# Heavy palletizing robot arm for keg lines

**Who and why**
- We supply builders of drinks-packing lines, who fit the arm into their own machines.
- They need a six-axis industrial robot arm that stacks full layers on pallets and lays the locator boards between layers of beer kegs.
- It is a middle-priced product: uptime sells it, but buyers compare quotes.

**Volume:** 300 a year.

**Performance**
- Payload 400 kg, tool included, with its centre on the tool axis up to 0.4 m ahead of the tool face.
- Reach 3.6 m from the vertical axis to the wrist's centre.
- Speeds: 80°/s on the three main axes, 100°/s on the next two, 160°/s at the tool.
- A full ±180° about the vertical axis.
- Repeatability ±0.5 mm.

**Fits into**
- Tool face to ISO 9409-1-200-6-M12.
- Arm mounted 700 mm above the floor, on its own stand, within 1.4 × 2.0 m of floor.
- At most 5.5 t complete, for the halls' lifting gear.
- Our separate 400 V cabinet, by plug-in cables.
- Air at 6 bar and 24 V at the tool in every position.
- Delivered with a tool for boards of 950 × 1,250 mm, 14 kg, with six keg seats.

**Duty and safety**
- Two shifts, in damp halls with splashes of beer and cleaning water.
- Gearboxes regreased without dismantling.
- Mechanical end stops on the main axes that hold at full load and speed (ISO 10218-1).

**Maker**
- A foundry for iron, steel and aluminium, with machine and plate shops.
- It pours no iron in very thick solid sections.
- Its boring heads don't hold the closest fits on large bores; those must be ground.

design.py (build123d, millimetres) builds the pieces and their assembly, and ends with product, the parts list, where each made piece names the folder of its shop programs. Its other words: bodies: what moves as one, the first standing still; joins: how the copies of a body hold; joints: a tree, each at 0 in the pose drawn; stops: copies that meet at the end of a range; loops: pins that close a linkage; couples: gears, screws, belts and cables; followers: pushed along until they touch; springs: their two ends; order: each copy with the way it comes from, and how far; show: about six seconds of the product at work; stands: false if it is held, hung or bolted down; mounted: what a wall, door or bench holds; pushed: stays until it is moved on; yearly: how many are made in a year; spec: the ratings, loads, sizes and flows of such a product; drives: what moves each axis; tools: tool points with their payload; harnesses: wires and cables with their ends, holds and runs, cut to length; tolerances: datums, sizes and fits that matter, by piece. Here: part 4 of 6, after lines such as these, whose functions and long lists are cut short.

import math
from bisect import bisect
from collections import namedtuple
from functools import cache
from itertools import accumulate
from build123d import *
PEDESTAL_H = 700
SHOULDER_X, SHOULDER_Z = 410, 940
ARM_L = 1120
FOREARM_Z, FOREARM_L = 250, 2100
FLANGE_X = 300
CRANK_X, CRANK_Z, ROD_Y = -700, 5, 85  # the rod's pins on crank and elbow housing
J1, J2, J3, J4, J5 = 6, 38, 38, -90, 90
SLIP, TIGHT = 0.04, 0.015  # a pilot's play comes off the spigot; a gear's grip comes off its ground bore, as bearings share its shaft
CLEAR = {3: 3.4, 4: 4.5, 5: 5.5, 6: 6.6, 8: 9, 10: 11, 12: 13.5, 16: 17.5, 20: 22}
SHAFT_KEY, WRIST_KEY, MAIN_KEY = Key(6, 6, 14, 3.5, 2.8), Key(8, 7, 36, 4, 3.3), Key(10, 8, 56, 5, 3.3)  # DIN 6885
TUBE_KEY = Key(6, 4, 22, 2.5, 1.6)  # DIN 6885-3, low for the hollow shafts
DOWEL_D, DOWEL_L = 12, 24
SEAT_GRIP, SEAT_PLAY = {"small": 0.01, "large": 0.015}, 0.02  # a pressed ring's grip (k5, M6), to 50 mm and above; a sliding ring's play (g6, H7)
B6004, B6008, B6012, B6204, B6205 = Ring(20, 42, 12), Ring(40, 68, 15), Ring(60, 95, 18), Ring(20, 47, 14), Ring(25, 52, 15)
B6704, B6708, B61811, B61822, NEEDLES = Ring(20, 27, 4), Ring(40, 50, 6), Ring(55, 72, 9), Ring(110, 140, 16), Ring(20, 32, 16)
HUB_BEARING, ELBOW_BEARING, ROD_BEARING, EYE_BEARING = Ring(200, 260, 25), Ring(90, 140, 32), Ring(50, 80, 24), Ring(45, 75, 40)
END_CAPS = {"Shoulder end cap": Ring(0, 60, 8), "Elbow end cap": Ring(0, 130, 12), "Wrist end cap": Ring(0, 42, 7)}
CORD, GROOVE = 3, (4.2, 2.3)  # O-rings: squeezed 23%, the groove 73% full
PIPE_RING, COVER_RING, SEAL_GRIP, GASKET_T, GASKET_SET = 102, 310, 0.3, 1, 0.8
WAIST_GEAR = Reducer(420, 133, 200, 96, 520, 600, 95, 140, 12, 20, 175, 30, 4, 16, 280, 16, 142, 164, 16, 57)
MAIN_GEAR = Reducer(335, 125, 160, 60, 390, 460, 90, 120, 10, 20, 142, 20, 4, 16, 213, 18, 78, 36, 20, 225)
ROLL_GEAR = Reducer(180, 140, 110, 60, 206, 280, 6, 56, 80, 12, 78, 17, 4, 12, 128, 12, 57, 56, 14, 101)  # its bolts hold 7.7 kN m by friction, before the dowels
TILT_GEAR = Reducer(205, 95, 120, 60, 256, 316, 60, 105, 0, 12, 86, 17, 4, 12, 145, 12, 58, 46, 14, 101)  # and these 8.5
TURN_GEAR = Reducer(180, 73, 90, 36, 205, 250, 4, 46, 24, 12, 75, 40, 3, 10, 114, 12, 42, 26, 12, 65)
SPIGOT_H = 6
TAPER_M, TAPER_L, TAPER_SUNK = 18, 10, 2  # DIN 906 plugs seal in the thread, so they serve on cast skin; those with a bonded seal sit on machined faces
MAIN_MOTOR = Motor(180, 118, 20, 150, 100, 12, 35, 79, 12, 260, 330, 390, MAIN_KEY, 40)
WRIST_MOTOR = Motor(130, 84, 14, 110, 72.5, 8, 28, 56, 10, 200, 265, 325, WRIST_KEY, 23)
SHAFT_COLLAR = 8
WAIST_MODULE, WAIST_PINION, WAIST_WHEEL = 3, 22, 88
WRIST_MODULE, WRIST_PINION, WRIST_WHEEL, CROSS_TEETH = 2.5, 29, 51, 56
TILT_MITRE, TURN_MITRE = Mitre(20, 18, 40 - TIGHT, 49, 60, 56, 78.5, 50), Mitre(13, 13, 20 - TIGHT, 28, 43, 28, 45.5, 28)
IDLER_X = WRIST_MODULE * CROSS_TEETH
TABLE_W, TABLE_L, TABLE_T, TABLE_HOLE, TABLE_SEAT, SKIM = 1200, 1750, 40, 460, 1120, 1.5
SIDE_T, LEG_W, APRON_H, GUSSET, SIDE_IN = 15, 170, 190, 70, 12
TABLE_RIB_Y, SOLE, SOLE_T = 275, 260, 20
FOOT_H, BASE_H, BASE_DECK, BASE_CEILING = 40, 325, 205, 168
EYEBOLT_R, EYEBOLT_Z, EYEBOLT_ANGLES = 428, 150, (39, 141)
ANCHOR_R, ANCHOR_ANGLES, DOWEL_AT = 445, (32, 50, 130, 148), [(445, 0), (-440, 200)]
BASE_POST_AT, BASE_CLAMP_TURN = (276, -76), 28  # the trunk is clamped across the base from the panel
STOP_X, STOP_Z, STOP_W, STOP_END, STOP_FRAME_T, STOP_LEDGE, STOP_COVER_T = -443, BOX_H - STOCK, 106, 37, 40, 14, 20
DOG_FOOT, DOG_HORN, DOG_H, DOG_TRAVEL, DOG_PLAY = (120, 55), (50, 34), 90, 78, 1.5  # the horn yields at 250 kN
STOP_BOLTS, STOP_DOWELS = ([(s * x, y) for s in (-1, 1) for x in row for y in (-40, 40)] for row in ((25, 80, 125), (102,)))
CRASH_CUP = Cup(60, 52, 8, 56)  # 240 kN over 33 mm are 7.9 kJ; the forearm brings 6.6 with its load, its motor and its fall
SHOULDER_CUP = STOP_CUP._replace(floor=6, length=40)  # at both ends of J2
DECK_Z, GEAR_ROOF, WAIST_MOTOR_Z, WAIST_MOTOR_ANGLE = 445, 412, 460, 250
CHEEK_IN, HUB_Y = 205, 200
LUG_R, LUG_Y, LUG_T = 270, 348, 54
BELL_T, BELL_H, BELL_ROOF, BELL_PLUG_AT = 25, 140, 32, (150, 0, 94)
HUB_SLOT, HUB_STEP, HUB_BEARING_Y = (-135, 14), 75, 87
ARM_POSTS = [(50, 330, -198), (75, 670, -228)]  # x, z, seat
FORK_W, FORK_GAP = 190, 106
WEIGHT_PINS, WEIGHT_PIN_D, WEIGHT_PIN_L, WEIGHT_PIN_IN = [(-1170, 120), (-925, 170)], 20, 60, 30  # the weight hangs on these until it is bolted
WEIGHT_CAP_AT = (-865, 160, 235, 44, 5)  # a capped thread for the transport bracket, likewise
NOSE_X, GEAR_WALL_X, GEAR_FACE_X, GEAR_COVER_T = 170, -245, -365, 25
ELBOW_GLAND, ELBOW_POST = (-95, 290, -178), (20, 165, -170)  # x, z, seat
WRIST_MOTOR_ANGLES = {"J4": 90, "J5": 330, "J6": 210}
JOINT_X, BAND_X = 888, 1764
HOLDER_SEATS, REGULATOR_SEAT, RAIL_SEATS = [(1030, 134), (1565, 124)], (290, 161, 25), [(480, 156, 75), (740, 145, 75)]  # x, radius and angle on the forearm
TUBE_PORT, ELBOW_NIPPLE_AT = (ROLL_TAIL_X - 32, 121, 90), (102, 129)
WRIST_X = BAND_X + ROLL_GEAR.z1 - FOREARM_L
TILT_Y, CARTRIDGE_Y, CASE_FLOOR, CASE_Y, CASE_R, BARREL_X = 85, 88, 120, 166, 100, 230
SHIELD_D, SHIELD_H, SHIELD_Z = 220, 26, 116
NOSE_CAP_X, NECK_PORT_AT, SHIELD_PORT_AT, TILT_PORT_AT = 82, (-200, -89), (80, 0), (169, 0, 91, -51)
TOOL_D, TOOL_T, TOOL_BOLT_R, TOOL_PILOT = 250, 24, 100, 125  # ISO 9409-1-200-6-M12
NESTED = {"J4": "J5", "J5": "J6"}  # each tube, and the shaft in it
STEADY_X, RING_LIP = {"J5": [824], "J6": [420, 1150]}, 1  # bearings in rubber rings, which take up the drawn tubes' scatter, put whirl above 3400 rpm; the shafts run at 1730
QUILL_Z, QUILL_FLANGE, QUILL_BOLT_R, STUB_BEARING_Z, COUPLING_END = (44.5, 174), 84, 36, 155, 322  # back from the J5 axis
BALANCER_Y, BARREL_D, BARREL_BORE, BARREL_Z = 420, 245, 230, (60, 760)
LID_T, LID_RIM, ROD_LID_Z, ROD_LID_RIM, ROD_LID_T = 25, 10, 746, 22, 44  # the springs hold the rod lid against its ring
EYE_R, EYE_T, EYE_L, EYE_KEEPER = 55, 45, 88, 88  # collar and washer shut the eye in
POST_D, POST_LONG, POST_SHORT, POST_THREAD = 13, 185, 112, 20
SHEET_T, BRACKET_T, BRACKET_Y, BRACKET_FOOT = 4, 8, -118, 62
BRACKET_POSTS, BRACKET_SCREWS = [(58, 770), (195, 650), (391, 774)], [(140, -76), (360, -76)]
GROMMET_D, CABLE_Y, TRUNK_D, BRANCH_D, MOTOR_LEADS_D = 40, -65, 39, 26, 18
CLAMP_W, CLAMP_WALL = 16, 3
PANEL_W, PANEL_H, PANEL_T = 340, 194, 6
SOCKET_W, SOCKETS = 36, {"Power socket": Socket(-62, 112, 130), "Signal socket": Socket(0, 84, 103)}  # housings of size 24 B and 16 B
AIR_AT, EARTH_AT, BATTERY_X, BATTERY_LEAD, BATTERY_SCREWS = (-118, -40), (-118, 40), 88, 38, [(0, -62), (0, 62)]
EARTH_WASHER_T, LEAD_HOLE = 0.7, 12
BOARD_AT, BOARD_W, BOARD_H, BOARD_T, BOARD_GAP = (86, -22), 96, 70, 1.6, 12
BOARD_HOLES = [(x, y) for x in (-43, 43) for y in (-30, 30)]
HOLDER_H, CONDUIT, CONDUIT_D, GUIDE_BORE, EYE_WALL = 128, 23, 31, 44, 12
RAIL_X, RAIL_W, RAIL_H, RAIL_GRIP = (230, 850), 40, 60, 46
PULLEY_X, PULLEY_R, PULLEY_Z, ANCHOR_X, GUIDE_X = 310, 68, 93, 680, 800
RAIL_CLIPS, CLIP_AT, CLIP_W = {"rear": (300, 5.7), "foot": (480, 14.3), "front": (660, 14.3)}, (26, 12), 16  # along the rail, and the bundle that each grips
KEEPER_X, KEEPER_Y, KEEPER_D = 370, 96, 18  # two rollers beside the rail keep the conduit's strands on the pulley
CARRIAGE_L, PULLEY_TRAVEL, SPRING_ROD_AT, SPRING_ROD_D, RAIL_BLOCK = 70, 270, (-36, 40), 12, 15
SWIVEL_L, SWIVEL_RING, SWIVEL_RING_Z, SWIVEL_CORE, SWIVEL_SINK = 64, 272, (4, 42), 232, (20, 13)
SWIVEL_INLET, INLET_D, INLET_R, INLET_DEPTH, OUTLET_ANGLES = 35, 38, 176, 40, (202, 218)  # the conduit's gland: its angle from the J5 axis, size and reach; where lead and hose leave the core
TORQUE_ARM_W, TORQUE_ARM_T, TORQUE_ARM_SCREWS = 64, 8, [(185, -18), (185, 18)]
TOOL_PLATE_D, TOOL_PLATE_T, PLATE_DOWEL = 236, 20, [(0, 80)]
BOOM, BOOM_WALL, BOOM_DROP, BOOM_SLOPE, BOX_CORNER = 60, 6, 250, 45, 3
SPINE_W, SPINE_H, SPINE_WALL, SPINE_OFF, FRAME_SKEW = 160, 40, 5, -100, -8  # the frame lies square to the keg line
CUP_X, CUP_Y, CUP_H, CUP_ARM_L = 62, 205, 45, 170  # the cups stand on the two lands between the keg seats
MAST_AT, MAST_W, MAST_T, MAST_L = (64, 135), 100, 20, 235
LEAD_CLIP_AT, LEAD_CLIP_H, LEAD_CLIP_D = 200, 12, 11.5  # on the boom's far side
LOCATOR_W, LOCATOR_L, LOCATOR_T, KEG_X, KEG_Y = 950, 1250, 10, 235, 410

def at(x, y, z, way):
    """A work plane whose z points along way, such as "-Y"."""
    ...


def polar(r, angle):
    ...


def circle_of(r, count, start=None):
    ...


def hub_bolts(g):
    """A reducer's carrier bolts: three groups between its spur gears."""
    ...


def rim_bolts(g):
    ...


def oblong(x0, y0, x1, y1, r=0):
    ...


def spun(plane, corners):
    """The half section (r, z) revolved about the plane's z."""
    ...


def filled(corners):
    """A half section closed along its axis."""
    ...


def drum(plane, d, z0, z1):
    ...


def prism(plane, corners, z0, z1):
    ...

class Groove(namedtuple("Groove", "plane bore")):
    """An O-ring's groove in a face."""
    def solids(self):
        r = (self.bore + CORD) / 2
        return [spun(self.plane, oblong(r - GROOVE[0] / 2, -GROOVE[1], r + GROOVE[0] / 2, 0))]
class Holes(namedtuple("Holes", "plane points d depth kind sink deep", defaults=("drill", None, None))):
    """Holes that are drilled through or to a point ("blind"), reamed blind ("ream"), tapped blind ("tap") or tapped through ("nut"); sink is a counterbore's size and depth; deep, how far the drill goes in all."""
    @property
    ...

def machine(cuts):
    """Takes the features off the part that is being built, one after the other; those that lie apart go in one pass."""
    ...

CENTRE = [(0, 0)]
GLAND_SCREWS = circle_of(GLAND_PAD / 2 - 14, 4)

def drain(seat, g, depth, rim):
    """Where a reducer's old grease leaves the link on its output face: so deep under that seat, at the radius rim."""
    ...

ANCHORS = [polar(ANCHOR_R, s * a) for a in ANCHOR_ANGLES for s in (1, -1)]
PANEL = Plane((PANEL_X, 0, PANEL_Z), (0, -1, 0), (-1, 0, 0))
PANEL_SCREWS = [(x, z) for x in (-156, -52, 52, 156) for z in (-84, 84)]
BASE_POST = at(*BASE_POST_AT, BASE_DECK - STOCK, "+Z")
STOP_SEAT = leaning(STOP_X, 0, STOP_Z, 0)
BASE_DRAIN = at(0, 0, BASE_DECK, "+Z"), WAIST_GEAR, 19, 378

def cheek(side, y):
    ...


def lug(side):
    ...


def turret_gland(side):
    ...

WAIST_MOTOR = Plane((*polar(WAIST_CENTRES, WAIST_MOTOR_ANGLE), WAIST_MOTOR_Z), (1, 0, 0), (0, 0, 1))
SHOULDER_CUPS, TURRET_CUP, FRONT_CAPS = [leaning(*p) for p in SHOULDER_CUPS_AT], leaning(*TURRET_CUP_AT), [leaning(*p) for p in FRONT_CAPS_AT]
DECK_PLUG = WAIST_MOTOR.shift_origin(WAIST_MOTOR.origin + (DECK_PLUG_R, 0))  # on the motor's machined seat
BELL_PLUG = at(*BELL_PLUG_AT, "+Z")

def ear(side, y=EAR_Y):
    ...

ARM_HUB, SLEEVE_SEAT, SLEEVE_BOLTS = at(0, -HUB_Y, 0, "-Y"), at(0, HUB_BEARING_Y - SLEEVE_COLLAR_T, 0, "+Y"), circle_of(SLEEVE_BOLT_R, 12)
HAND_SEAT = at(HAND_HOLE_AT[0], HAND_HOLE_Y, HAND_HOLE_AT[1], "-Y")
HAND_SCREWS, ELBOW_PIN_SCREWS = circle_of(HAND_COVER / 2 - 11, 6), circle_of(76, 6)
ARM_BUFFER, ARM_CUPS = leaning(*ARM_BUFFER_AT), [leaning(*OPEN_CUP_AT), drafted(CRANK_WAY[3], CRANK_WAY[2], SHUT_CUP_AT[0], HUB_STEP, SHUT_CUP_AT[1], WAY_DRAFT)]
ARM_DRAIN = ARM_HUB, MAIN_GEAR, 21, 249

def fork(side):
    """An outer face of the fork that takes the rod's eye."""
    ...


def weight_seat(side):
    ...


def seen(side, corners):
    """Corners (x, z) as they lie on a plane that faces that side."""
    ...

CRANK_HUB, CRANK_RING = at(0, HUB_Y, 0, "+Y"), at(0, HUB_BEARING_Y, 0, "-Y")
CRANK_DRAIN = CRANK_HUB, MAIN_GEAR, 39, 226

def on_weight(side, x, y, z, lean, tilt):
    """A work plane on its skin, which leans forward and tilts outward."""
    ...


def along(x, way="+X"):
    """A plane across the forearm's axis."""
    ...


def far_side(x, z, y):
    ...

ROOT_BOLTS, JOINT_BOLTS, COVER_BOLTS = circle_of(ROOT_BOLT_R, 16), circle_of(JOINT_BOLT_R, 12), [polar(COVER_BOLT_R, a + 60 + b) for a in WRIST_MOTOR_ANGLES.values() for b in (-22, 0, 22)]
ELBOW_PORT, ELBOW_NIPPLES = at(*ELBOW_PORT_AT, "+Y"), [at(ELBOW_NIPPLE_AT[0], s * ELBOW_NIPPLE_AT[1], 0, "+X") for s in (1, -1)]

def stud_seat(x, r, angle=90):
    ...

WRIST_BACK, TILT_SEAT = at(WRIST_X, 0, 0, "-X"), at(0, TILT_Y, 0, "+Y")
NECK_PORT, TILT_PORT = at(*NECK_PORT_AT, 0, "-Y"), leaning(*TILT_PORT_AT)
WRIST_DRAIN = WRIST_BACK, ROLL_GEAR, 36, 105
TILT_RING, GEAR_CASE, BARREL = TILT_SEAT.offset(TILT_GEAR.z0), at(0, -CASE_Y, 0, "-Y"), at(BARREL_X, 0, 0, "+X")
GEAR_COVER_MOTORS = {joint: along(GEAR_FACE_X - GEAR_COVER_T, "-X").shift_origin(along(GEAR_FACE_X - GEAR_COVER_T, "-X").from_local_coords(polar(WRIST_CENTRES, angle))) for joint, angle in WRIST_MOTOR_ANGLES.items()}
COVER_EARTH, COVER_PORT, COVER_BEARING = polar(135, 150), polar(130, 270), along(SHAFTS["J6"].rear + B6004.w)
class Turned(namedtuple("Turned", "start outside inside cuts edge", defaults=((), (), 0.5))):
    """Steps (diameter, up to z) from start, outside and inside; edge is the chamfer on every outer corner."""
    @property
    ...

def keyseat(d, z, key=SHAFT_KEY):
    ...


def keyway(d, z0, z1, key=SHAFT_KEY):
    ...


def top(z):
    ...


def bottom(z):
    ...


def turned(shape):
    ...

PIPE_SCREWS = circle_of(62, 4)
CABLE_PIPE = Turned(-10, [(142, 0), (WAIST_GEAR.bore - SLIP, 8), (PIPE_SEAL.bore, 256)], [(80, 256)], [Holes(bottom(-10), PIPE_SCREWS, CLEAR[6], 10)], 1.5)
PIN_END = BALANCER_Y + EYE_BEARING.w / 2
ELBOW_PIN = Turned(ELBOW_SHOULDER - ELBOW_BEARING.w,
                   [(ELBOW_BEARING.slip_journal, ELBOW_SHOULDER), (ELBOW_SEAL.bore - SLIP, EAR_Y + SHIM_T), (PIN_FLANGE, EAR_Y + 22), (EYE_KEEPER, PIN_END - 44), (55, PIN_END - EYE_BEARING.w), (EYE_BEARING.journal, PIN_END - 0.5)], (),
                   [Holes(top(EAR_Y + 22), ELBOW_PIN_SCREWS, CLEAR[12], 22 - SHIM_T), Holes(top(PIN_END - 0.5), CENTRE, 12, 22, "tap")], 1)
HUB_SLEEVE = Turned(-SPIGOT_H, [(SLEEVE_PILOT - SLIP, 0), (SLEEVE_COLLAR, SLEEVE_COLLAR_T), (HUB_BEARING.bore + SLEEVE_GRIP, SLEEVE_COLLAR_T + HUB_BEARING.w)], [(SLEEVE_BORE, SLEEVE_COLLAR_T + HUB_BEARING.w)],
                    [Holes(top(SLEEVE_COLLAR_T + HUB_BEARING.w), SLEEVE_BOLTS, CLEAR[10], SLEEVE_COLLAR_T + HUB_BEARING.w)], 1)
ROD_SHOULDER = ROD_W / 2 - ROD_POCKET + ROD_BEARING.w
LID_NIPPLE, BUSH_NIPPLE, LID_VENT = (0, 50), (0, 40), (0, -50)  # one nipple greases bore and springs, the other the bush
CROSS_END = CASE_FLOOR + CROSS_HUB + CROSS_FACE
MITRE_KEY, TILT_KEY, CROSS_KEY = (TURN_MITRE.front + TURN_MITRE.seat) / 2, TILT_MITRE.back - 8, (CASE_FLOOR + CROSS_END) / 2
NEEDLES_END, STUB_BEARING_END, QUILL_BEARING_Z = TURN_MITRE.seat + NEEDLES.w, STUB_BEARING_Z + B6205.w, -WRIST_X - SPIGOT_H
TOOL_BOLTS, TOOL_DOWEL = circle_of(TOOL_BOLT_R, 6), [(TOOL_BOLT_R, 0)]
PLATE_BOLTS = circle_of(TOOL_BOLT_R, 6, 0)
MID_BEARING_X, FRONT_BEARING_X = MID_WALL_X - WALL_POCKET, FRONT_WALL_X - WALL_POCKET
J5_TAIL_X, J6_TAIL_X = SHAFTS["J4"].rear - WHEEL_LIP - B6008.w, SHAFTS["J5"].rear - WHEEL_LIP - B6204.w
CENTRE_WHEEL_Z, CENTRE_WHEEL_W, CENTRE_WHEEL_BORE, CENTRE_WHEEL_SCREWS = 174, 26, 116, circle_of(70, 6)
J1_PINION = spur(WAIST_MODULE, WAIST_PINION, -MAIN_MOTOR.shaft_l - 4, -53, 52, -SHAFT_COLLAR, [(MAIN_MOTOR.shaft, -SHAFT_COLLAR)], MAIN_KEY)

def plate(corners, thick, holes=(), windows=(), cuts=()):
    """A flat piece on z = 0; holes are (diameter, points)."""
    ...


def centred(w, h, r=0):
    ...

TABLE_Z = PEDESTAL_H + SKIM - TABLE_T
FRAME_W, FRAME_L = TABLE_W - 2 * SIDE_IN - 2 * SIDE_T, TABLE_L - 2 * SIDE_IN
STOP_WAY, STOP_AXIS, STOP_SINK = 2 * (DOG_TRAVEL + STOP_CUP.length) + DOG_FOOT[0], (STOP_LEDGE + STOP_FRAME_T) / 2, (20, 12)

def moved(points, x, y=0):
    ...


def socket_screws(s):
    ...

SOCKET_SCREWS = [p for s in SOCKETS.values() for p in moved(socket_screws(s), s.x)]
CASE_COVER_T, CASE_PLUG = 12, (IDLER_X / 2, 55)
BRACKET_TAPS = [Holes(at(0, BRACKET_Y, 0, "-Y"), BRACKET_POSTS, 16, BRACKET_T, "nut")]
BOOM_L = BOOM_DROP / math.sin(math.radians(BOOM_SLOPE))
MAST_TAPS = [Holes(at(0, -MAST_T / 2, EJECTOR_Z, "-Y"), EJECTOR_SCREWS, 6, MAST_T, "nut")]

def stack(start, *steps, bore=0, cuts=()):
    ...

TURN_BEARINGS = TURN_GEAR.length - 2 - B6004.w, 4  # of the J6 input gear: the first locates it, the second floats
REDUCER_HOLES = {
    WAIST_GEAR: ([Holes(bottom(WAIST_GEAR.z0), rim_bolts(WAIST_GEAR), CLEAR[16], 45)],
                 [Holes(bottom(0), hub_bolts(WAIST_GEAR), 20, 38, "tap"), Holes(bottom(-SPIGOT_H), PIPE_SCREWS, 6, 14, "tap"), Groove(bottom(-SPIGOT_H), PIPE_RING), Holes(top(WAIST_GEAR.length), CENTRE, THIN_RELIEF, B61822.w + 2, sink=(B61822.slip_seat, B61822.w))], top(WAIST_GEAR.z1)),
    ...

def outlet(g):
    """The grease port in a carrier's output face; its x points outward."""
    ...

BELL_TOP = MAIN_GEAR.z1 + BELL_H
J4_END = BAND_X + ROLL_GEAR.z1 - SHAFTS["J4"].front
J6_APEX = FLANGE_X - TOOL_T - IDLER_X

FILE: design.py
INPUT_GEARS = {
    "J1": Turned(WAIST_GEAR.length - B61822.w, [(B61822.journal, WAIST_GEAR.length), (CENTRE_WHEEL_BORE, WAIST_GEAR.length + 2), (WAIST_GEAR.sun, CENTRE_WHEEL_Z), (CENTRE_WHEEL_BORE, GEAR_ROOF - BASE_DECK),
                                                (B61822.journal, GEAR_ROOF - BASE_DECK + B61822.w - 1)], [(WAIST_GEAR.bore, GEAR_ROOF - BASE_DECK + B61822.w - 1)], [Holes(top(CENTRE_WHEEL_Z), CENTRE_WHEEL_SCREWS, 8, 18, "tap")]),
    "J2": Turned(MAIN_GEAR.length + 1, [(MAIN_GEAR.sun, 172), (60, BELL_TOP - SHAFT_COLLAR)], [(CLEAR[12], BELL_TOP - MAIN_MOTOR.shaft_l - 1), (MAIN_MOTOR.shaft, BELL_TOP - SHAFT_COLLAR)]),
    "J4": Turned(ROLL_GEAR.length + 1, [(ROLL_GEAR.sun, J4_END - 6), (76, J4_END + 31)], [(44, J4_END), (B6012.slip_journal - 2 * TIGHT, J4_END + 31)]),
    "J5": Turned(TILT_MITRE.front + 0.5 - TILT_Y, [(B6008.journal, B6008.w - SPIGOT_H), (TILT_GEAR.sun, SHIELD_Z - 1), (25, SHIELD_Z), (B6004.journal, SHIELD_Z + B6004.w - 1)], (),
                 [keyseat(B6008.bore, TILT_KEY - TILT_Y), Holes(bottom(TILT_MITRE.front + 0.5 - TILT_Y), CENTRE, 12, 26, "tap")]),
    "J6": Turned(TURN_BEARINGS[1], [(B6004.journal, TURN_BEARINGS[1] + B6004.w), (19, TURN_BEARINGS[0]), (B6004.journal, TURN_BEARINGS[0] + B6004.w), (TURN_GEAR.sun, J6_APEX - TURN_MITRE.seat),
                                    (B6004.journal, J6_APEX - TURN_MITRE.front - 0.5)], (),
                 [keyseat(B6004.bore, J6_APEX - MITRE_KEY), Holes(top(J6_APEX - TURN_MITRE.front - 0.5), CENTRE, 8, 16, "tap")])}


SHIELD_PORT = Holes(top(TILT_GEAR.z1 + SHIELD_H), [SHIELD_PORT_AT], 12, TILT_GEAR.z1 + SHIELD_H - SHIELD_Z, "nut")


def reducer_shield():
    """The J5 reducer's end shield, which carries the input gear's tail."""
    g = TILT_GEAR
    return turned(Turned(g.z1 - 5, [(SHIELD_D, g.z1 + SHIELD_H)], [(g.carrier + 3, SHIELD_Z), (B6004.slip_seat, SHIELD_Z + B6004.w + 0.5), (34, SHIELD_Z + B6004.w + 1), (0, g.z1 + SHIELD_H)], [SHIELD_PORT]))


def input_gear(joint):
    shape = INPUT_GEARS[joint]
    with BuildPart() as p:
        add(turned(shape))
        if joint in ("J2", "J4"):
            add(keyway(shape.inside[1][0], shape.inside[0][1], shape.end, MAIN_KEY if joint == "J2" else TUBE_KEY), mode=Mode.SUBTRACT)
    return p.part


def power_socket(m):
    return Vector(0, m.side / 2 + 20, (m.stator + m.brake) / 2)


def encoder_socket(m):
    return Vector(0, m.side * 0.42 + 14, (m.brake + m.cap) / 2)


def motor_section(m):
    h, c = m.side / 2, m.side / 2 - 0.3 * m.side
    return [(x, y, 6) for x, y in ((h, -c), (h, c), (c, h), (-c, h), (-h, c), (-h, -c), (-c, -h), (c, -h))]


def motor_stator(m):
    with BuildPart() as p:
        with BuildSketch():
            Rectangle(m.side, m.side)
            Circle(m.corner, mode=Mode.INTERSECT)
        extrude(amount=m.flange)
        add(prism(Plane.XY, motor_section(m), m.flange, m.stator))
        add(drum(Plane.XY, m.pilot - SEAT_PLAY, -5, 0))
        add([drum(Plane.XY, m.shaft + 10.1, -5, m.stator), drum(Plane.XY, 0.55 * m.side + 2, m.flange + 10, m.stator - 20), *Groove(bottom(0), m.pilot + 6).solids()], mode=Mode.SUBTRACT)
        machine([Holes(top(m.flange), circle_of(m.bolt_r, 4), CLEAR[m.m], m.flange)])
    return p.part


def motor_key(m):
    return keyseat(m.shaft, -(m.shaft_l + SHAFT_COLLAR) / 2, m.key)


def rotor_cuts(m):
    return [motor_key(m), Holes(bottom(-m.shaft_l), CENTRE, m.end_m, 28, "tap")]


def motor_rotor(m):
    """Shaft, magnets, brake disc and encoder disc."""
    neck = m.shaft + 10
    return stack(-m.shaft_l, (m.shaft, -SHAFT_COLLAR), (neck, m.flange + 12), (0.55 * m.side, m.stator - 22), (neck, m.stator + 12), (0.7 * m.side, m.stator + 20), (20, m.brake + 16), (50, m.brake + 19), cuts=rotor_cuts(m))


def motor_brake(m):
    with BuildPart() as p:
        add(prism(Plane.XY, motor_section(m), m.stator, m.brake))
        mouth = at(*power_socket(m), "+Y")
        add([prism(mouth, centred(m.plug + 18, m.plug + 18, 4), -21, -14), drum(mouth, m.plug + 6, -14, 0)])
        add([drum(Plane.XY, 0.7 * m.side + 4, m.stator, m.stator + 20.3), drum(Plane.XY, 22, m.stator, m.brake)], mode=Mode.SUBTRACT)
    return p.part


def motor_encoder(m):
    with BuildPart() as p:
        with BuildSketch(Plane.XY.offset(m.brake)):
            RegularPolygon(m.side * 0.42, 8, major_radius=False, rotation=22.5)
        extrude(amount=m.cap - m.brake)
        chamfer(p.edges().group_by(Axis.Z)[-1], 8)
        add(drum(at(*encoder_socket(m), "+Y"), 18, -16, 0))
        add(drum(Plane.XY, m.side * 0.7, m.brake, m.cap - 10), mode=Mode.SUBTRACT)
    return p.part


def heavy_socket(s):
    with BuildPart() as p:
        add(plate(centred(44, s.screws + 11, 4), 5, [(CLEAR[4], socket_screws(s))]))
        add([prism(Plane.XY, centred(43, s.cut + 8, 5), 5, 29), prism(Plane.XY, centred(SOCKET_W - 2, s.cut - 4, 2), -16, 0)])
        add(prism(Plane.XY, centred(35, s.cut, 3), 15, 29), mode=Mode.SUBTRACT)
    return p.part


def battery_box():
    with BuildPart() as p:
        add(plate(centred(70, 136, 6), 4, [(CLEAR[4], BATTERY_SCREWS)]))
        add(prism(Plane.XY, centred(68, 112, 8), 4, 42))
    return p.part


def eyebolt():
    with BuildPart() as p:
        add(stack(-30, (20, 0), (40, 14)))
        add(Solid.make_torus(28, 8, Plane((0, 0, 38), (1, 0, 0), (0, 1, 0))))
    return p.part


def conduit_eye(x, y, z, bore):
    """Its bore: a clamp's grips the conduit, a guide's is wider and flared."""
    flare = min(bore - CONDUIT_D + 0.5, 7)
    return spun(at(x, y, z, "+X"), filled([(bore / 2 + flare * 0.8, -20), (bore / 2, 2 * flare - 20), (bore / 2, 20 - 2 * flare), (bore / 2 + flare * 0.8, 20)]))


def hose_guide():
    with BuildPart() as p:
        add(stack(-14, (12, 0), (34, 8), (20, HOLDER_H - GUIDE_BORE / 2)))
        add(drum(at(0, 0, HOLDER_H, "+X"), GUIDE_BORE + 2 * EYE_WALL, -20, 20))
        add(conduit_eye(0, 0, HOLDER_H, GUIDE_BORE), mode=Mode.SUBTRACT)
    return p.part


def lead_clip():
    with BuildPart() as p:
        add([stack(-BOOM_WALL, (6, 0), (14, 4)), drum(at(0, 0, LEAD_CLIP_H, "+X"), LEAD_CLIP_D + 6, -CLIP_W / 2, CLIP_W / 2)])
        add(drum(at(0, 0, LEAD_CLIP_H, "+X"), LEAD_CLIP_D, -CLIP_W, CLIP_W), mode=Mode.SUBTRACT)
    return p.part


def air_regulator():
    with BuildPart() as p:
        add(stack(-14, (12, 0), (34, 6)))
        add([prism(Plane.XY, centred(90, 70, 12), 6, 56), drum(Plane.XY, 46, 56, 84)])
    return p.part


RAIL_FEET, RAIL_EYES = [(x, 0, r - RAIL_SEATS[0][1]) for x, r, _ in RAIL_SEATS], {"anchor": (ANCHOR_X, PULLEY_R, PULLEY_Z), "guide": (GUIDE_X, -PULLEY_R, PULLEY_Z)}


SPRING_ROD = at(0, *SPRING_ROD_AT, "+X")
RETRACTOR_SPRING = PULLEY_X + CARRIAGE_L / 2, RAIL_X[1] - RAIL_BLOCK


def rail_section(play=0):
    """With a groove for the carriage on the side away from the spring."""
    h, low, high = RAIL_W / 2 + play, RAIL_H - RAIL_W - play, RAIL_H + play
    return [(-h, low), (h, low), (h, 48 + play), (h - 3, 48 + play), (h - 3, 54 - play), (h, 54 - play), (h, high), (-h, high)]


def retractor_rail():
    home, out = PULLEY_X - CARRIAGE_L / 2, RETRACTOR_SPRING[0] + PULLEY_TRAVEL
    with BuildPart() as p:
        add(prism(Plane.YZ, rail_section(), *RAIL_X))
        add([drum(at(*foot, "+Z"), 34, 0, RAIL_GRIP) for foot in RAIL_FEET])
        add([prism(SPRING_ROD, oblong(-12, -12, 20, 12), x - RAIL_BLOCK, x) for x in (home, RAIL_X[1])])
        add([drum(SPRING_ROD, SPRING_ROD_D, home, RAIL_X[1]), prism(Plane.XY, oblong(out, -RAIL_W / 2, out + RAIL_BLOCK, RAIL_W / 2), RAIL_H, RAIL_H + 6)])
        for (x, y, z), bore in zip(RAIL_EYES.values(), (CONDUIT_D, GUIDE_BORE)):
            add([prism(Plane.XY, oblong(x - 15, min(y, 0) - 12, x + 15, max(y, 0) + 12), RAIL_H - 4, RAIL_H + 8), drum(at(x, y, z, "+X"), bore + 2 * EYE_WALL, -20, 20)])
            add(conduit_eye(x, y, z, bore), mode=Mode.SUBTRACT)
        add(prism(Plane.XY, oblong(KEEPER_X - 12, -KEEPER_Y - 12, KEEPER_X + 12, KEEPER_Y + 12), RAIL_H - RAIL_W, RAIL_H - RAIL_W + 6))
        add([drum(at(KEEPER_X, s * KEEPER_Y, 0, "+Z"), KEEPER_D, RAIL_H - RAIL_W, PULLEY_Z + 26) for s in (1, -1)])
        for x, bundle in RAIL_CLIPS.values():
            add([drum(at(x, *CLIP_AT, "+X"), bundle + 6, -CLIP_W / 2, CLIP_W / 2), prism(Plane.XY, oblong(x - CLIP_W / 2, 10, x + CLIP_W / 2, CLIP_AT[0]), CLIP_AT[1], RAIL_H - RAIL_W + 2)])
            add(drum(at(x, *CLIP_AT, "+X"), bundle, -CLIP_W, CLIP_W), mode=Mode.SUBTRACT)
        machine(Holes(top(RAIL_H), [(x, y)], CLEAR[12], RAIL_H - z, sink=(20, RAIL_H - z - RAIL_GRIP)) for x, y, z in RAIL_FEET)
    return p.part


def retractor_pulley():
    """With the carriage that runs on the rail and the spring's rod."""
    with BuildPart() as p:
        add(prism(Plane.YZ, oblong(SPRING_ROD_AT[0] - 12, 28, RAIL_W / 2 + 8, RAIL_H + 6), -CARRIAGE_L / 2, CARRIAGE_L / 2))
        add(stack(RAIL_H, (56, PULLEY_Z - 26), (2 * PULLEY_R, PULLEY_Z - 22), (2 * PULLEY_R - CONDUIT_D - 2, PULLEY_Z + 22), (2 * PULLEY_R - 20, PULLEY_Z + 26), (50, PULLEY_Z + 32)))
        add([prism(Plane.YZ, rail_section(0.2), -CARRIAGE_L, CARRIAGE_L), drum(SPRING_ROD, SPRING_ROD_D + 0.4, -CARRIAGE_L, CARRIAGE_L)], mode=Mode.SUBTRACT)
    return p.part


def clamp_span(bundle):
    return (POST_D + bundle) / 2 + CLAMP_WALL


def cable_clamp(bundle):
    """One eye round the bundle, along z, and one across it round the post."""
    eyes = [(Plane.XY, bundle), (at(clamp_span(bundle), 0, 0, "+Y"), POST_D)]
    with BuildPart() as p:
        add([drum(eye, d + 2 * CLAMP_WALL - 1, -CLAMP_W / 2, CLAMP_W / 2) for eye, d in eyes])
        add([drum(eye, d, -CLAMP_W, CLAMP_W) for eye, d in eyes], mode=Mode.SUBTRACT)
    return p.part


def grommet(bore):
    return stack(-3, (GROMMET_D + 8, 0), (GROMMET_D, SHEET_T), (GROMMET_D + 8, SHEET_T + 3), bore=bore)


def vacuum_cup():
    return spun(Plane.XY, [(0, -SPINE_H - 8), (6, -SPINE_H - 8), (6, 0), (13, 0), (13, 22), (24, 26), (18, 32), (40, CUP_H), (34, CUP_H), (12, 35), (0, 35)])


SWIVEL_TAPS = [Holes(top(SWIVEL_L), PLATE_BOLTS, 12, 24, "tap")]
SWIVEL_FOOT = at(0, CASE_Y + GASKET_SET + CASE_COVER_T, 0, "+Y")
SWIVEL_GLAND = Plane((*polar(INLET_R, 180 - SWIVEL_INLET + 90), sum(SWIVEL_RING_Z) / 2), (0, 0, 1), (*polar(1, 180 - SWIVEL_INLET + 90), 0))


def swivel_core():
    """ISO 9409-1-200-6-M12 toward the robot."""
    return turned(Turned(-SPIGOT_H, [(TOOL_PILOT - SLIP, 0), (SWIVEL_CORE, SWIVEL_RING_Z[1] + 1), (TOOL_D, SWIVEL_L)], [(80, SWIVEL_L - SPIGOT_H - 1), (TOOL_PILOT, SWIVEL_L)],
                         [Holes(top(SWIVEL_L), TOOL_BOLTS, CLEAR[12], SWIVEL_L, sink=SWIVEL_SINK), Holes(bottom(0), TOOL_DOWEL, DOWEL_D + 0.2, 11, "blind"), Holes(top(SWIVEL_L), PLATE_DOWEL, DOWEL_D, 15, "ream"), *SWIVEL_TAPS], 1))


def swivel_ring():
    """With the conduit's gland, and the torque arm that reaches back to the gear case's cover."""
    (z0, z1), y, back = SWIVEL_RING_Z, SWIVEL_FOOT.origin.Y, TORQUE_ARM_SCREWS[0][0] - FLANGE_X
    with BuildPart() as p:
        add([drum(Plane.XY, SWIVEL_RING, z0, z1), drum(SWIVEL_GLAND, INLET_D - 1, SWIVEL_CORE / 2 - INLET_R, 0)])
        add(prism(Plane.YZ, [(SWIVEL_CORE / 2, z0 + 8), (y, z0 + 8, 6), (y, back - 14), (y + TORQUE_ARM_T, back - 14), (y + TORQUE_ARM_T, z0 + 24, 14), (SWIVEL_CORE / 2, z0 + 24)], -TORQUE_ARM_W / 2, TORQUE_ARM_W / 2))
        add([drum(Plane.XY, SWIVEL_CORE + 0.4, z0, z1), drum(SWIVEL_GLAND, CONDUIT_D, -INLET_DEPTH, 0)], mode=Mode.SUBTRACT)
        machine([Holes(at(0, y + TORQUE_ARM_T, back, "+Y"), [(z, 0) for _, z in TORQUE_ARM_SCREWS], CLEAR[8], TORQUE_ARM_T)])
    return p.part


def locator_board():
    """Six keg seats between raised segments."""
    kegs = [(x, y) for x in (-KEG_X, KEG_X) for y in (-KEG_Y, 0, KEG_Y)]
    with BuildPart() as p:
        with BuildSketch():
            RectangleRounded(LOCATOR_W, LOCATOR_L, 150)
            with Locations(*[(s * (LOCATOR_W / 2 + 75), y) for s in (1, -1) for y in (-CUP_Y, CUP_Y)], *[(0, s * (LOCATOR_L / 2 + 75)) for s in (1, -1)]):
                Circle(110, mode=Mode.SUBTRACT)
        extrude(amount=-40)
        with BuildSketch(Plane.XY.offset(-LOCATOR_T)):
            RectangleRounded(LOCATOR_W - 90, LOCATOR_L - 90, 110)
        extrude(amount=-40, mode=Mode.SUBTRACT)
        with BuildSketch():
            with Locations(*kegs):
                Circle(186)
                Circle(162, mode=Mode.SUBTRACT)
                Rectangle(380, 90, mode=Mode.SUBTRACT)
                Rectangle(90, 380, mode=Mode.SUBTRACT)
        extrude(amount=26)
        with BuildSketch():
            with Locations(*kegs):
                Circle(92)
        extrude(amount=-LOCATOR_T, mode=Mode.SUBTRACT)
    return p.part



PEDESTAL = Rot(0, 0, 180 - J1)
BASE = Pos(0, 0, PEDESTAL_H) * PEDESTAL
TURRET = BASE * Rot(0, 0, J1)
SHOULDER = TURRET * Pos(SHOULDER_X, 0, SHOULDER_Z)
ARM, CRANK = SHOULDER * Rot(0, J2, 0), SHOULDER * Rot(0, J3, 0)
ELBOW = ARM * Pos(0, 0, ARM_L) * Rot(0, J3 - J2, 0)
ROD = CRANK * Pos(CRANK_X, ROD_Y, CRANK_Z) * Rot(0, J2 - J3, 0)
WRIST = ELBOW * Pos(FOREARM_L, 0, FOREARM_Z) * Rot(J4 + 180, 0, 0)
TILT = WRIST * Rot(0, -J5, 0)
J6 = J3 - 90
GRIPPER = TILT * Pos(FLANGE_X, 0, 0) * Rot(J6, 0, 0)
FLIP, SIDES = Rot(180, 0, 0), {"left": 1, "right": -1}


def Z(z):
    return Pos(0, 0, z)


def spot(place, *point):
    return [round(v, 3) for v in (place * Pos(*(point or (0, 0, 0)))).position]


def way(place, *vector):
    return [round(v, 6) for v in (place * Pos(*(vector or (0, 0, 1)))).position - place.position]


def balancer(side):
    upper, lower = (ARM * Pos(0, side * BALANCER_Y, ARM_L)).position, (SHOULDER * Pos(0, side * BALANCER_Y, LUG_R)).position
    return Plane(upper, Vector(way(ARM, 0, 1, 0)).cross(lower - upper), lower - upper).location


PANEL_FACE = BASE * PANEL.location * Z(PANEL_T)
BOARD = PANEL_FACE * Pos(*BOARD_AT, -BOARD_GAP) * FLIP
SHAFT = ELBOW * along(0).location * Rot(0, 0, -90)
QUILL = SHAFT * Z(FOREARM_L) * FLIP
STOP = BASE * STOP_SEAT.location
STOP_CUPS = [STOP * Rot(0, 0, turn) * at(STOP_WAY / 2, 0, STOP_AXIS, "-X").location for turn in (0, 180)]
CRASH_CUPS = [("turret", TURRET * TURRET_CUP.location), *(("arm", ARM * seat.location) for seat in ARM_CUPS)]
TOOL = GRIPPER * at(0, 0, 0, "+X").location
CROSS = WRIST * at(0, 0, 0, "-Y").location
IDLER_SEAT = TILT * at(IDLER_X, 0, 0, "-Y").location
IDLER = IDLER_SEAT * Rot(0, 0, 180 / CROSS_TEETH)
TURN_CASE = TILT * at(FLANGE_X - TOOL_T, 0, 0, "-X").location
SWIVEL = TILT * Plane((FLANGE_X, 0, 0), (0, 0, 1), (1, 0, 0)).location
TOOL_PLATE_AT, BOOM_ROOT = TOOL * Z(SWIVEL_L), GRIPPER * Pos(SWIVEL_L + TOOL_PLATE_T, 0, 0)
GRIP_FRAME = BOOM_ROOT * Pos(polar(BOOM_L, BOOM_SLOPE)[0], 0, -BOOM_DROP - SPINE_H / 2) * Rot(0, 0, FRAME_SKEW) * Pos(0, SPINE_OFF, 0)
BOOM_AT = BOOM_ROOT * Rot(0, 90 + BOOM_SLOPE, 0) * Rot(0, 0, 180)
MAST = GRIP_FRAME * Pos(*MAST_AT, SPINE_H / 2) * Rot(0, 0, -90)
RAIL = ELBOW * stud_seat(0, *RAIL_SEATS[0][1:]).location
EJECTOR = MAST * MAST_TAPS[0].plane.location
REDUCERS = {"J1": TURRET * Z(BASE_DECK), "J2": TURRET * cheek(-1, HUB_Y).location, "J3": TURRET * cheek(1, HUB_Y).location,
            "J4": ELBOW * along(FOREARM_L + WRIST_X, "-X").location, "J5": TILT * TILT_SEAT.location, "J6": TURN_CASE}
CARRIERS = {"J1": BASE * Z(BASE_DECK), "J2": ARM * ARM_HUB.location, "J3": CRANK * CRANK_HUB.location, "J4": WRIST * WRIST_BACK.location, "J5": WRIST * TILT_SEAT.location, "J6": TOOL * Z(-TOOL_T) * FLIP}
INPUTS = {"J1": REDUCERS["J1"] * Rot(0, 0, WAIST_MOTOR_ANGLE), "J4": SHAFT * Z(FOREARM_L + WRIST_X) * FLIP, "J5": CARRIERS["J5"] * Rot(0, 0, 180 / TILT_MITRE.teeth), "J6": TURN_CASE * Rot(0, 0, 180 / CROSS_TEETH)}
MOTORS = {"J1": TURRET * WAIST_MOTOR.location * Rot(0, 0, 90), "J2": REDUCERS["J2"] * Z(BELL_TOP) * Rot(0, 0, 180), "J3": REDUCERS["J3"] * Z(BELL_TOP),
          **{j: ELBOW * seat.location * Rot(0, 0, 180 if j == "J5" else 90) for j, seat in GEAR_COVER_MOTORS.items()}}
ROTORS = {"J1": TURRET * WAIST_MOTOR.location * Rot(0, 0, WAIST_MOTOR_ANGLE + 180 / WAIST_PINION), "J2": REDUCERS["J2"] * Z(BELL_TOP), "J3": MOTORS["J3"],
          **{j: ELBOW * seat.location * Rot(0, 0, WRIST_MOTOR_ANGLES[j]) for j, seat in GEAR_COVER_MOTORS.items()}}
MAIN, HAND = ("J1", "J2", "J3"), ("J4", "J5", "J6")
HUB_PLACES = {**{f"{j} pinion": (f"{j} rotor", ROTORS[j]) for j in NESTED}, **{f"{j} wheel": (f"{j} shaft", SHAFT) for j in NESTED}}
BALANCERS = {name: balancer(s) for name, s in SIDES.items()}
ELBOW_PINS = {name: ARM * ear(s, 0).location for name, s in SIDES.items()}
LUG_PINS = {name: TURRET * lug(s).location * Z(-LUG_Y) for name, s in SIDES.items()}
ROD_PINS = [("crank", CRANK * fork(1).location * Z(-FORK_W / 2)), ("forearm", ELBOW * fork(-1).location * Z(-FORK_W / 2))]
GLANDS = [("turret", TURRET * turret_gland(-1).location), ("turret", TURRET * turret_gland(1).location), ("forearm", ELBOW * far_side(*ELBOW_GLAND).location)]
EYE_PINS = [(pin_body, f"{name} {eye_body}", pins[name]) for name in SIDES for pin_body, eye_body, pins in (("arm", "barrel", ELBOW_PINS), ("turret", "plunger", LUG_PINS))]
CROSSES = [("wrist", "J6 cross", CROSS), ("tilt", "J6 idler", IDLER)]
LARGE_MITRES = [("J5 shaft", QUILL), ("J5 input", INPUTS["J5"] * Z(-TILT_Y))]
SMALL_MITRES = [("J6 shaft", QUILL), ("J6 cross", CROSS), ("J6 idler", IDLER), ("J6 input", INPUTS["J6"] * Z(J6_APEX) * FLIP)]
SMALL_ENDS = [(b, p * Z(TURN_MITRE.front) * FLIP) for b, p in SMALL_MITRES] + [(b, p * Z(CROSS_END)) for _, b, p in CROSSES]
LARGE_ENDS = [("J1 rotor", ROTORS["J1"] * Z(J1_PINION.z0) * FLIP), ("J5 input", INPUTS["J5"] * Z(TILT_MITRE.front - TILT_Y) * FLIP)]
EARTHS = [("frame", PANEL_FACE * Pos(*EARTH_AT, -PANEL_T) * FLIP), ("forearm", ELBOW * along(GEAR_FACE_X - GEAR_COVER_T, "-X").location * Pos(*COVER_EARTH))]
FOREARM_FLANGES = {"Root bolt": (along(NOSE_X), ROOT_BOLTS), "Joint bolt": (along(JOINT_X), JOINT_BOLTS), "J4 case bolt": (along(BAND_X, "-X"), rim_bolts(ROLL_GEAR))}
EYE_FLAT, IN_BARREL = Rot(90, 0, 0) * Z(-EYE_T / 2), Z(ROD_LID_Z) * FLIP
IN_GROOVE = Z(CORD / 2 - GROOVE[1])
DRAINS = [("frame", BASE, BASE_DRAIN), ("arm", ARM, ARM_DRAIN), ("crank", CRANK, CRANK_DRAIN), ("wrist", WRIST, WRIST_DRAIN)]


def on_post(link, x, y, z, lean, bundle):
    """A cable clamp's place: its bundle passes behind the post, leaning forward from upright."""
    return link * Pos(x, y, z) * Rot(0, lean, 0) * Pos(-clamp_span(bundle), 0, 0)


def on(link, place, points=CENTRE, z=0):
    return [(link, place * Pos(x, y, z)) for x, y in points]


# Bearings: size, kind, and for each the links of its inner and its outer ring, and its place. Open ones let a gear room's grease through to its outlet
BEARINGS = {
    "Thin bearing": (B61822, "ball bearing 61822 C3", [("J1 input", "frame", CARRIERS["J1"] * Z(WAIST_GEAR.length - B61822.w)), ("J1 input", "turret", TURRET * Z(GEAR_ROOF + B61822.w) * FLIP),
                                                      ("wrist", "tilt", CROSS * Z(CASE_FLOOR - B61822.w))]),
    "Hub bearing": (HUB_BEARING, "crossed roller bearing CRBH 20025 UU with one-piece rings", [("arm", "crank", ARM * at(0, HUB_BEARING_Y, 0, "+Y").location)]),
    "Elbow bearing": (ELBOW_BEARING, "tapered roller bearing 32018", [("arm", "forearm", p * Z(ELBOW_PIN.start)) for p in ELBOW_PINS.values()]),
    "Rod bearing": (ROD_BEARING, "tapered roller bearing 33010", [(b, "rod", p * turn * Z(ROD_SHOULDER - ROD_BEARING.w)) for b, p in ROD_PINS for turn in (Z(0), FLIP)]),
    "Eye bearing": (EYE_BEARING, "sealed locating roller bearing NNF 5009", [(a, b, p * Z(PIN_END - EYE_BEARING.w)) for a, b, p in EYE_PINS]),
    "J4 shaft bearing": (B6012, "ball bearing 6012-2RS C3", [("J4 shaft", "forearm", p) for p in (SHAFT * Z(GEAR_WALL_X + B6012.w) * FLIP, SHAFT * Z(MID_BEARING_X), SHAFT * Z(FRONT_BEARING_X))]),
    "J5 tail bearing": (B6008, "ball bearing 6008 C3", [("J5 shaft", "J4 shaft", SHAFT * Z(J5_TAIL_X + B6008.w) * FLIP)]),
    "J6 tail bearing": (B6204, "ball bearing 6204 C3", [("J6 shaft", "J5 shaft", SHAFT * Z(J6_TAIL_X + B6204.w) * FLIP)]),
    "J5 shaft bearing": (B6708, "ball bearing 6708-2RS", [("J5 shaft", "J4 shaft", SHAFT * Z(x)) for x in STEADY_X["J5"]]),
    "J6 shaft bearing": (B6704, "ball bearing 6704-2RS", [("J6 shaft", "J5 shaft", SHAFT * Z(x)) for x in STEADY_X["J6"]]),
    "Quill bearing": (B61811, "ball bearing 61811-2RS C3", [("J5 shaft", "wrist", QUILL * Z(QUILL_BEARING_Z))]),
    "Stub bearing": (B6205, "ball bearing 6205-2RS C3", [("J6 shaft", "J5 shaft", QUILL * Z(STUB_BEARING_Z))]),
    "Needle bearing": (NEEDLES, "needle roller bearing NKI 20/16", [("J6 shaft", "J5 shaft", QUILL * Z(NEEDLES_END) * FLIP)]),
    "J5 bearing": (B6008, "ball bearing 6008 C3", [("J5 shaft", "wrist", QUILL * Z(TILT_MITRE.seat)), ("J5 input", "wrist", CARRIERS["J5"] * Z(B6008.w - SPIGOT_H) * FLIP)]),
    "J6 bearing": (B6004, "ball bearing 6004 C3", [(b, a, p * end) for a, b, p in CROSSES for end in (Z(TURN_MITRE.seat + B6004.w) * FLIP, Z(CASE_FLOOR - B6004.w))]
                   + [("J6 input", "flange", CARRIERS["J6"] * Z(z + B6004.w) * FLIP) for z in TURN_BEARINGS]
                   + [("J5 input", "tilt", REDUCERS["J5"] * Z(SHIELD_Z)), ("J6 shaft", "forearm", ELBOW * COVER_BEARING.location * FLIP)])}

# Each piece's copies: the link that carries it, and its place
PLACES = {
    "Pedestal sole": [("frame", PEDESTAL * Pos(a * (TABLE_W - SOLE + 20) / 2, b * (TABLE_L - SOLE + 20) / 2) * Rot(0, 0, turn)) for a, b, turn in ((1, 1, 0), (-1, 1, 90), (-1, -1, 180), (1, -1, 270))],
    "Pedestal long side": [("frame", PEDESTAL * Rot(0, 0, turn) * Plane.YZ.offset(FRAME_W / 2).location) for turn in (0, 180)],
    "Pedestal short side": [("frame", PEDESTAL * Rot(0, 0, turn) * Plane.XZ.offset(FRAME_L / 2 - SIDE_T).location) for turn in (180, 0)],
    "Pedestal rib": [("frame", PEDESTAL * Rot(0, 0, turn) * Plane.XZ.offset(TABLE_RIB_Y).location) for turn in (180, 0)],
    "Pedestal top": on("frame", PEDESTAL, z=TABLE_Z),
    "Base dowel": on("frame", BASE, DOWEL_AT, -24),
    "Base": on("frame", BASE),
    "Base bolt": on("frame", BASE, ANCHORS, FOOT_H),
    "Eyebolt": [("frame", BASE * Rot(0, 0, s * a) * Pos(EYEBOLT_R, 0, EYEBOLT_Z)) for a in EYEBOLT_ANGLES for s in (1, -1)],
    "Stop dowel": on("frame", STOP, STOP_DOWELS, -DOWEL_L / 2),
    "Stop frame": on("frame", STOP),
    "Stop cup": [("frame", p) for p in STOP_CUPS],
    "Stop cup screw": [("frame", p * Z(-STOP_END) * FLIP) for p in STOP_CUPS],
    "Stop dog": on("stop dog", STOP * Rot(90, 0, 0), z=-DOG_FOOT[1] / 2),
    "Stop cover": on("frame", STOP, z=STOP_FRAME_T),
    "Stop bolt": on("frame", STOP, STOP_BOLTS, STOP_FRAME_T + STOP_COVER_T - STOP_SINK[1]),
    "Connector panel": on("frame", PANEL_FACE, z=-PANEL_T),
    "Panel screw": on("frame", PANEL_FACE, PANEL_SCREWS),
    **{name: on("frame", PANEL_FACE, [(s.x, 0)]) for name, s in SOCKETS.items()},
    "Socket screw": on("frame", PANEL_FACE, SOCKET_SCREWS, 5) + on("frame", PANEL_FACE, moved(BATTERY_SCREWS, BATTERY_X), 4),
    "Battery box": on("frame", PANEL_FACE, [(BATTERY_X, 0)]),
    "Lead grommet": on("frame", PANEL_FACE, [(BATTERY_X, BATTERY_LEAD)]),
    "Air inlet": on("frame", PANEL_FACE, [AIR_AT]),
    "Earth washer": EARTHS,

    "Earth screw": [(link, p * Z(EARTH_WASHER_T + 1)) for link, p in EARTHS],
    "Board standoff": on("frame", BOARD, BOARD_HOLES, -BOARD_GAP),
    "Encoder board": on("frame", BOARD),
    "Board screw": on("frame", BOARD, BOARD_HOLES, BOARD_T),
    "J1 reducer case": on("turret", REDUCERS["J1"]),
    "J1 reducer carrier": on("frame", CARRIERS["J1"]),
    "J1 input gear": on("J1 input", INPUTS["J1"]),
    "J1 O-ring": on("turret", REDUCERS["J1"] * REDUCER_HOLES[WAIST_GEAR][2].location * IN_GROOVE),
    "J1 carrier bolt": on("frame", BASE * bottom(BASE_CEILING).location, hub_bolts(WAIST_GEAR)),
    "J1 case bolt": on("turret", REDUCERS["J1"] * bottom(WAIST_GEAR.z0).location, rim_bolts(WAIST_GEAR)),
    "Pipe O-ring": on("frame", CARRIERS["J1"] * bottom(-SPIGOT_H).location * IN_GROOVE),
    "Cable pipe": on("frame", CARRIERS["J1"], z=-SPIGOT_H),
    "Pipe screw": on("frame", CARRIERS["J1"] * bottom(CABLE_PIPE.start - SPIGOT_H).location, PIPE_SCREWS),
    "Pipe seal": on("turret", TURRET, z=GEAR_ROOF + B61822.w + 3),
    "Centre wheel": on("J1 input", INPUTS["J1"], z=CENTRE_WHEEL_Z),
    "Centre wheel screw": on("J1 input", INPUTS["J1"], CENTRE_WHEEL_SCREWS, CENTRE_WHEEL_Z + CENTRE_WHEEL_W - 9),
    "J1 pinion": on("J1 rotor", ROTORS["J1"]),
    "Turret": on("turret", TURRET),
    "Cable bracket": on("turret", TURRET),
    "Bracket screw": on("turret", TURRET, BRACKET_SCREWS, DECK_Z + BRACKET_T),
    "Post washer": on("turret", TURRET * BRACKET_TAPS[0].plane.location, BRACKET_POSTS),
    "Post nut": on("turret", TURRET * BRACKET_TAPS[0].plane.location, BRACKET_POSTS, -BRACKET_T - 8),
    "Short cable post": on("turret", TURRET * BRACKET_TAPS[0].plane.location, BRACKET_POSTS, 3) + on("forearm", ELBOW * far_side(*ELBOW_POST).location),
    "Long cable post": on("frame", BASE * BASE_POST.location) + [("arm", ARM * far_side(*post).location) for post in ARM_POSTS],
    "Trunk clamp": [("frame", on_post(BASE * Pos(BASE_POST.origin) * Rot(0, 0, BASE_CLAMP_TURN) * Rot(90, 0, 0), 0, -143, 0, 0, TRUNK_D)),
                    *(("turret", on_post(TURRET, x, y, z, lean, TRUNK_D)) for (x, z), y, lean in zip(BRACKET_POSTS, (-18, CABLE_Y), (0, -20)))],
    "Branch clamp": [("turret", on_post(TURRET, BRACKET_POSTS[2][0], CABLE_Y, BRACKET_POSTS[2][1], 13, BRANCH_D)), *(("arm", on_post(ARM, x, CABLE_Y, z, lean, BRANCH_D)) for (x, z, _), lean in zip(ARM_POSTS, (5, -3))),
                     ("forearm", on_post(ELBOW, ELBOW_POST[0], CABLE_Y - 10, ELBOW_POST[1], 180, BRANCH_D))],
    "Gland plate": [(link, p * Rot(0, 0, turn)) for link, p in GLANDS for turn in (0, 180)],
    "Motor grommet": GLANDS[:2],
    "Wrist grommet": GLANDS[2:],
    "Gland screw": [copy for link, p in GLANDS for copy in on(link, p, GLAND_SCREWS, SHEET_T)],
    "Shoulder cup": [("turret", TURRET * seat.location) for seat in SHOULDER_CUPS],
    "Elbow buffer": on("arm", ARM * ARM_BUFFER.location),
    "Crash cup": CRASH_CUPS,
    "Crash cup screw": [(link, p * Z(CRASH_CUP.floor)) for link, p in CRASH_CUPS] + [("turret", TURRET * seat.location * Z(SHOULDER_CUP.floor)) for seat in SHOULDER_CUPS],
    # The inlets of J1, J2 and J3; both ports of the wrist motors' gears, and of J5 with the first mitres; the inlet of J6 with the cross gears
    "Grease plug": on("turret", TURRET * DECK_PLUG.location) + [("turret", REDUCERS[j] * Z(MAIN_GEAR.z1) * BELL_PLUG.location) for j in MAIN[1:]]
                   + on("forearm", ELBOW * along(GEAR_FACE_X - GEAR_COVER_T, "-X").location, [COVER_PORT]) + on("forearm", ELBOW * ELBOW_PORT.location)
                   + on("wrist", WRIST * NECK_PORT.location) + on("tilt", REDUCERS["J5"] * SHIELD_PORT.plane.location, SHIELD_PORT.points)
                   + on("tilt", TILT * GEAR_CASE.location, [CASE_PLUG], GASKET_SET + CASE_COVER_T),
    # The outlets of J1 to J4, the inlet of J4 and the outlet of J6
    "Taper plug": [(link, p * Z(-TAPER_SUNK)) for link, p in (*((link, p * drain(*port).location) for link, p, port in DRAINS), ("forearm", ELBOW * stud_seat(*TUBE_PORT).location), ("tilt", TILT * TILT_PORT.location))],
    "Outlet O-ring": [(link, p * seat.location * outlet(g).location * IN_GROOVE) for link, p, (seat, g, *_) in DRAINS],
    "Thread cap": [("turret", TURRET * seat.location) for seat in FRONT_CAPS] + [("crank", CRANK * Pos(weight_seat(s).origin) * on_weight(s, *WEIGHT_CAP_AT).location) for s in (1, -1)],
    "Grease nipple": [("forearm", ELBOW * seat.location) for seat in ELBOW_NIPPLES]
                     + [(f"{side} barrel", p * lid * FLIP * Pos(*point)) for side, p in BALANCERS.items() for lid, point in ((Z(BARREL_Z[0]), LID_NIPPLE), (IN_BARREL, BUSH_NIPPLE))],
    **{f"{size} {part}": [(link, MOTORS[j]) for j in joints] for size, joints, link in (("Main", MAIN, "turret"), ("Wrist", HAND, "forearm")) for part in ("stator", "brake", "encoder")},
    **{name: copies for size, joints, link, m in (("Main", MAIN, "turret", MAIN_MOTOR), ("Wrist", HAND, "forearm", WRIST_MOTOR)) for name, copies in (
        (f"{size} rotor", [(f"{j} rotor", ROTORS[j]) for j in joints]),
        (f"{size} motor key", [(f"{j} rotor", ROTORS[j] * motor_key(m).plane.location) for j in joints]),
        (f"{size} motor O-ring", [(link, MOTORS[j] * FLIP * IN_GROOVE) for j in joints]),
        (f"{size} motor screw", [copy for j in joints for copy in on(link, MOTORS[j], circle_of(m.bolt_r, 4), m.flange)]))},
    "Shoulder reducer case": [("turret", REDUCERS[j]) for j in MAIN[1:]],
    "Shoulder reducer carrier": [("arm", CARRIERS["J2"]), ("crank", CARRIERS["J3"])],
    "Shoulder end cap": [(link, CARRIERS[j] * Z(END_CAPS["Shoulder end cap"].w) * FLIP) for link, j in (("arm", "J2"), ("crank", "J3"))],
    "Shoulder input gear": [(f"{j} rotor", REDUCERS[j]) for j in MAIN[1:]],
    "Input gear screw": [(f"{j} rotor", REDUCERS[j] * Z(INPUT_GEARS["J2"].start) * FLIP) for j in MAIN[1:]],
    "Shoulder O-ring": [("turret", REDUCERS[j] * REDUCER_HOLES[MAIN_GEAR][2].location * IN_GROOVE) for j in MAIN[1:]],
    "Shoulder carrier bolt": [copy for link, j in (("arm", "J2"), ("crank", "J3")) for copy in on(link, CARRIERS[j], hub_bolts(MAIN_GEAR), MAIN_GEAR.length)],
    "Motor bell": [("turret", REDUCERS[j] * Z(MAIN_GEAR.z1)) for j in MAIN[1:]],
    "Bell bolt": [copy for j in MAIN[1:] for copy in on("turret", REDUCERS[j], rim_bolts(MAIN_GEAR), MAIN_GEAR.z1 + BELL_T)],
    "Lower arm": on("arm", ARM),
    "Hub sleeve": on("arm", ARM * SLEEVE_SEAT.location),
    "Hub sleeve screw": on("arm", ARM * SLEEVE_SEAT.location, SLEEVE_BOLTS, HUB_SLEEVE.end),
    "Hand cover": on("arm", ARM * HAND_SEAT.location),
    "Hand cover screw": on("arm", ARM * HAND_SEAT.location, HAND_SCREWS, SHEET_T),
    "Crank": on("crank", CRANK),
    "Weight pin": [copy for s in (1, -1) for copy in on("crank", CRANK * weight_seat(s).location, seen(s, WEIGHT_PINS), -WEIGHT_PIN_IN)],
    "Left counterweight": on("crank", CRANK * Pos(weight_seat(1).origin)),
    "Right counterweight": on("crank", CRANK * Pos(weight_seat(-1).origin)),
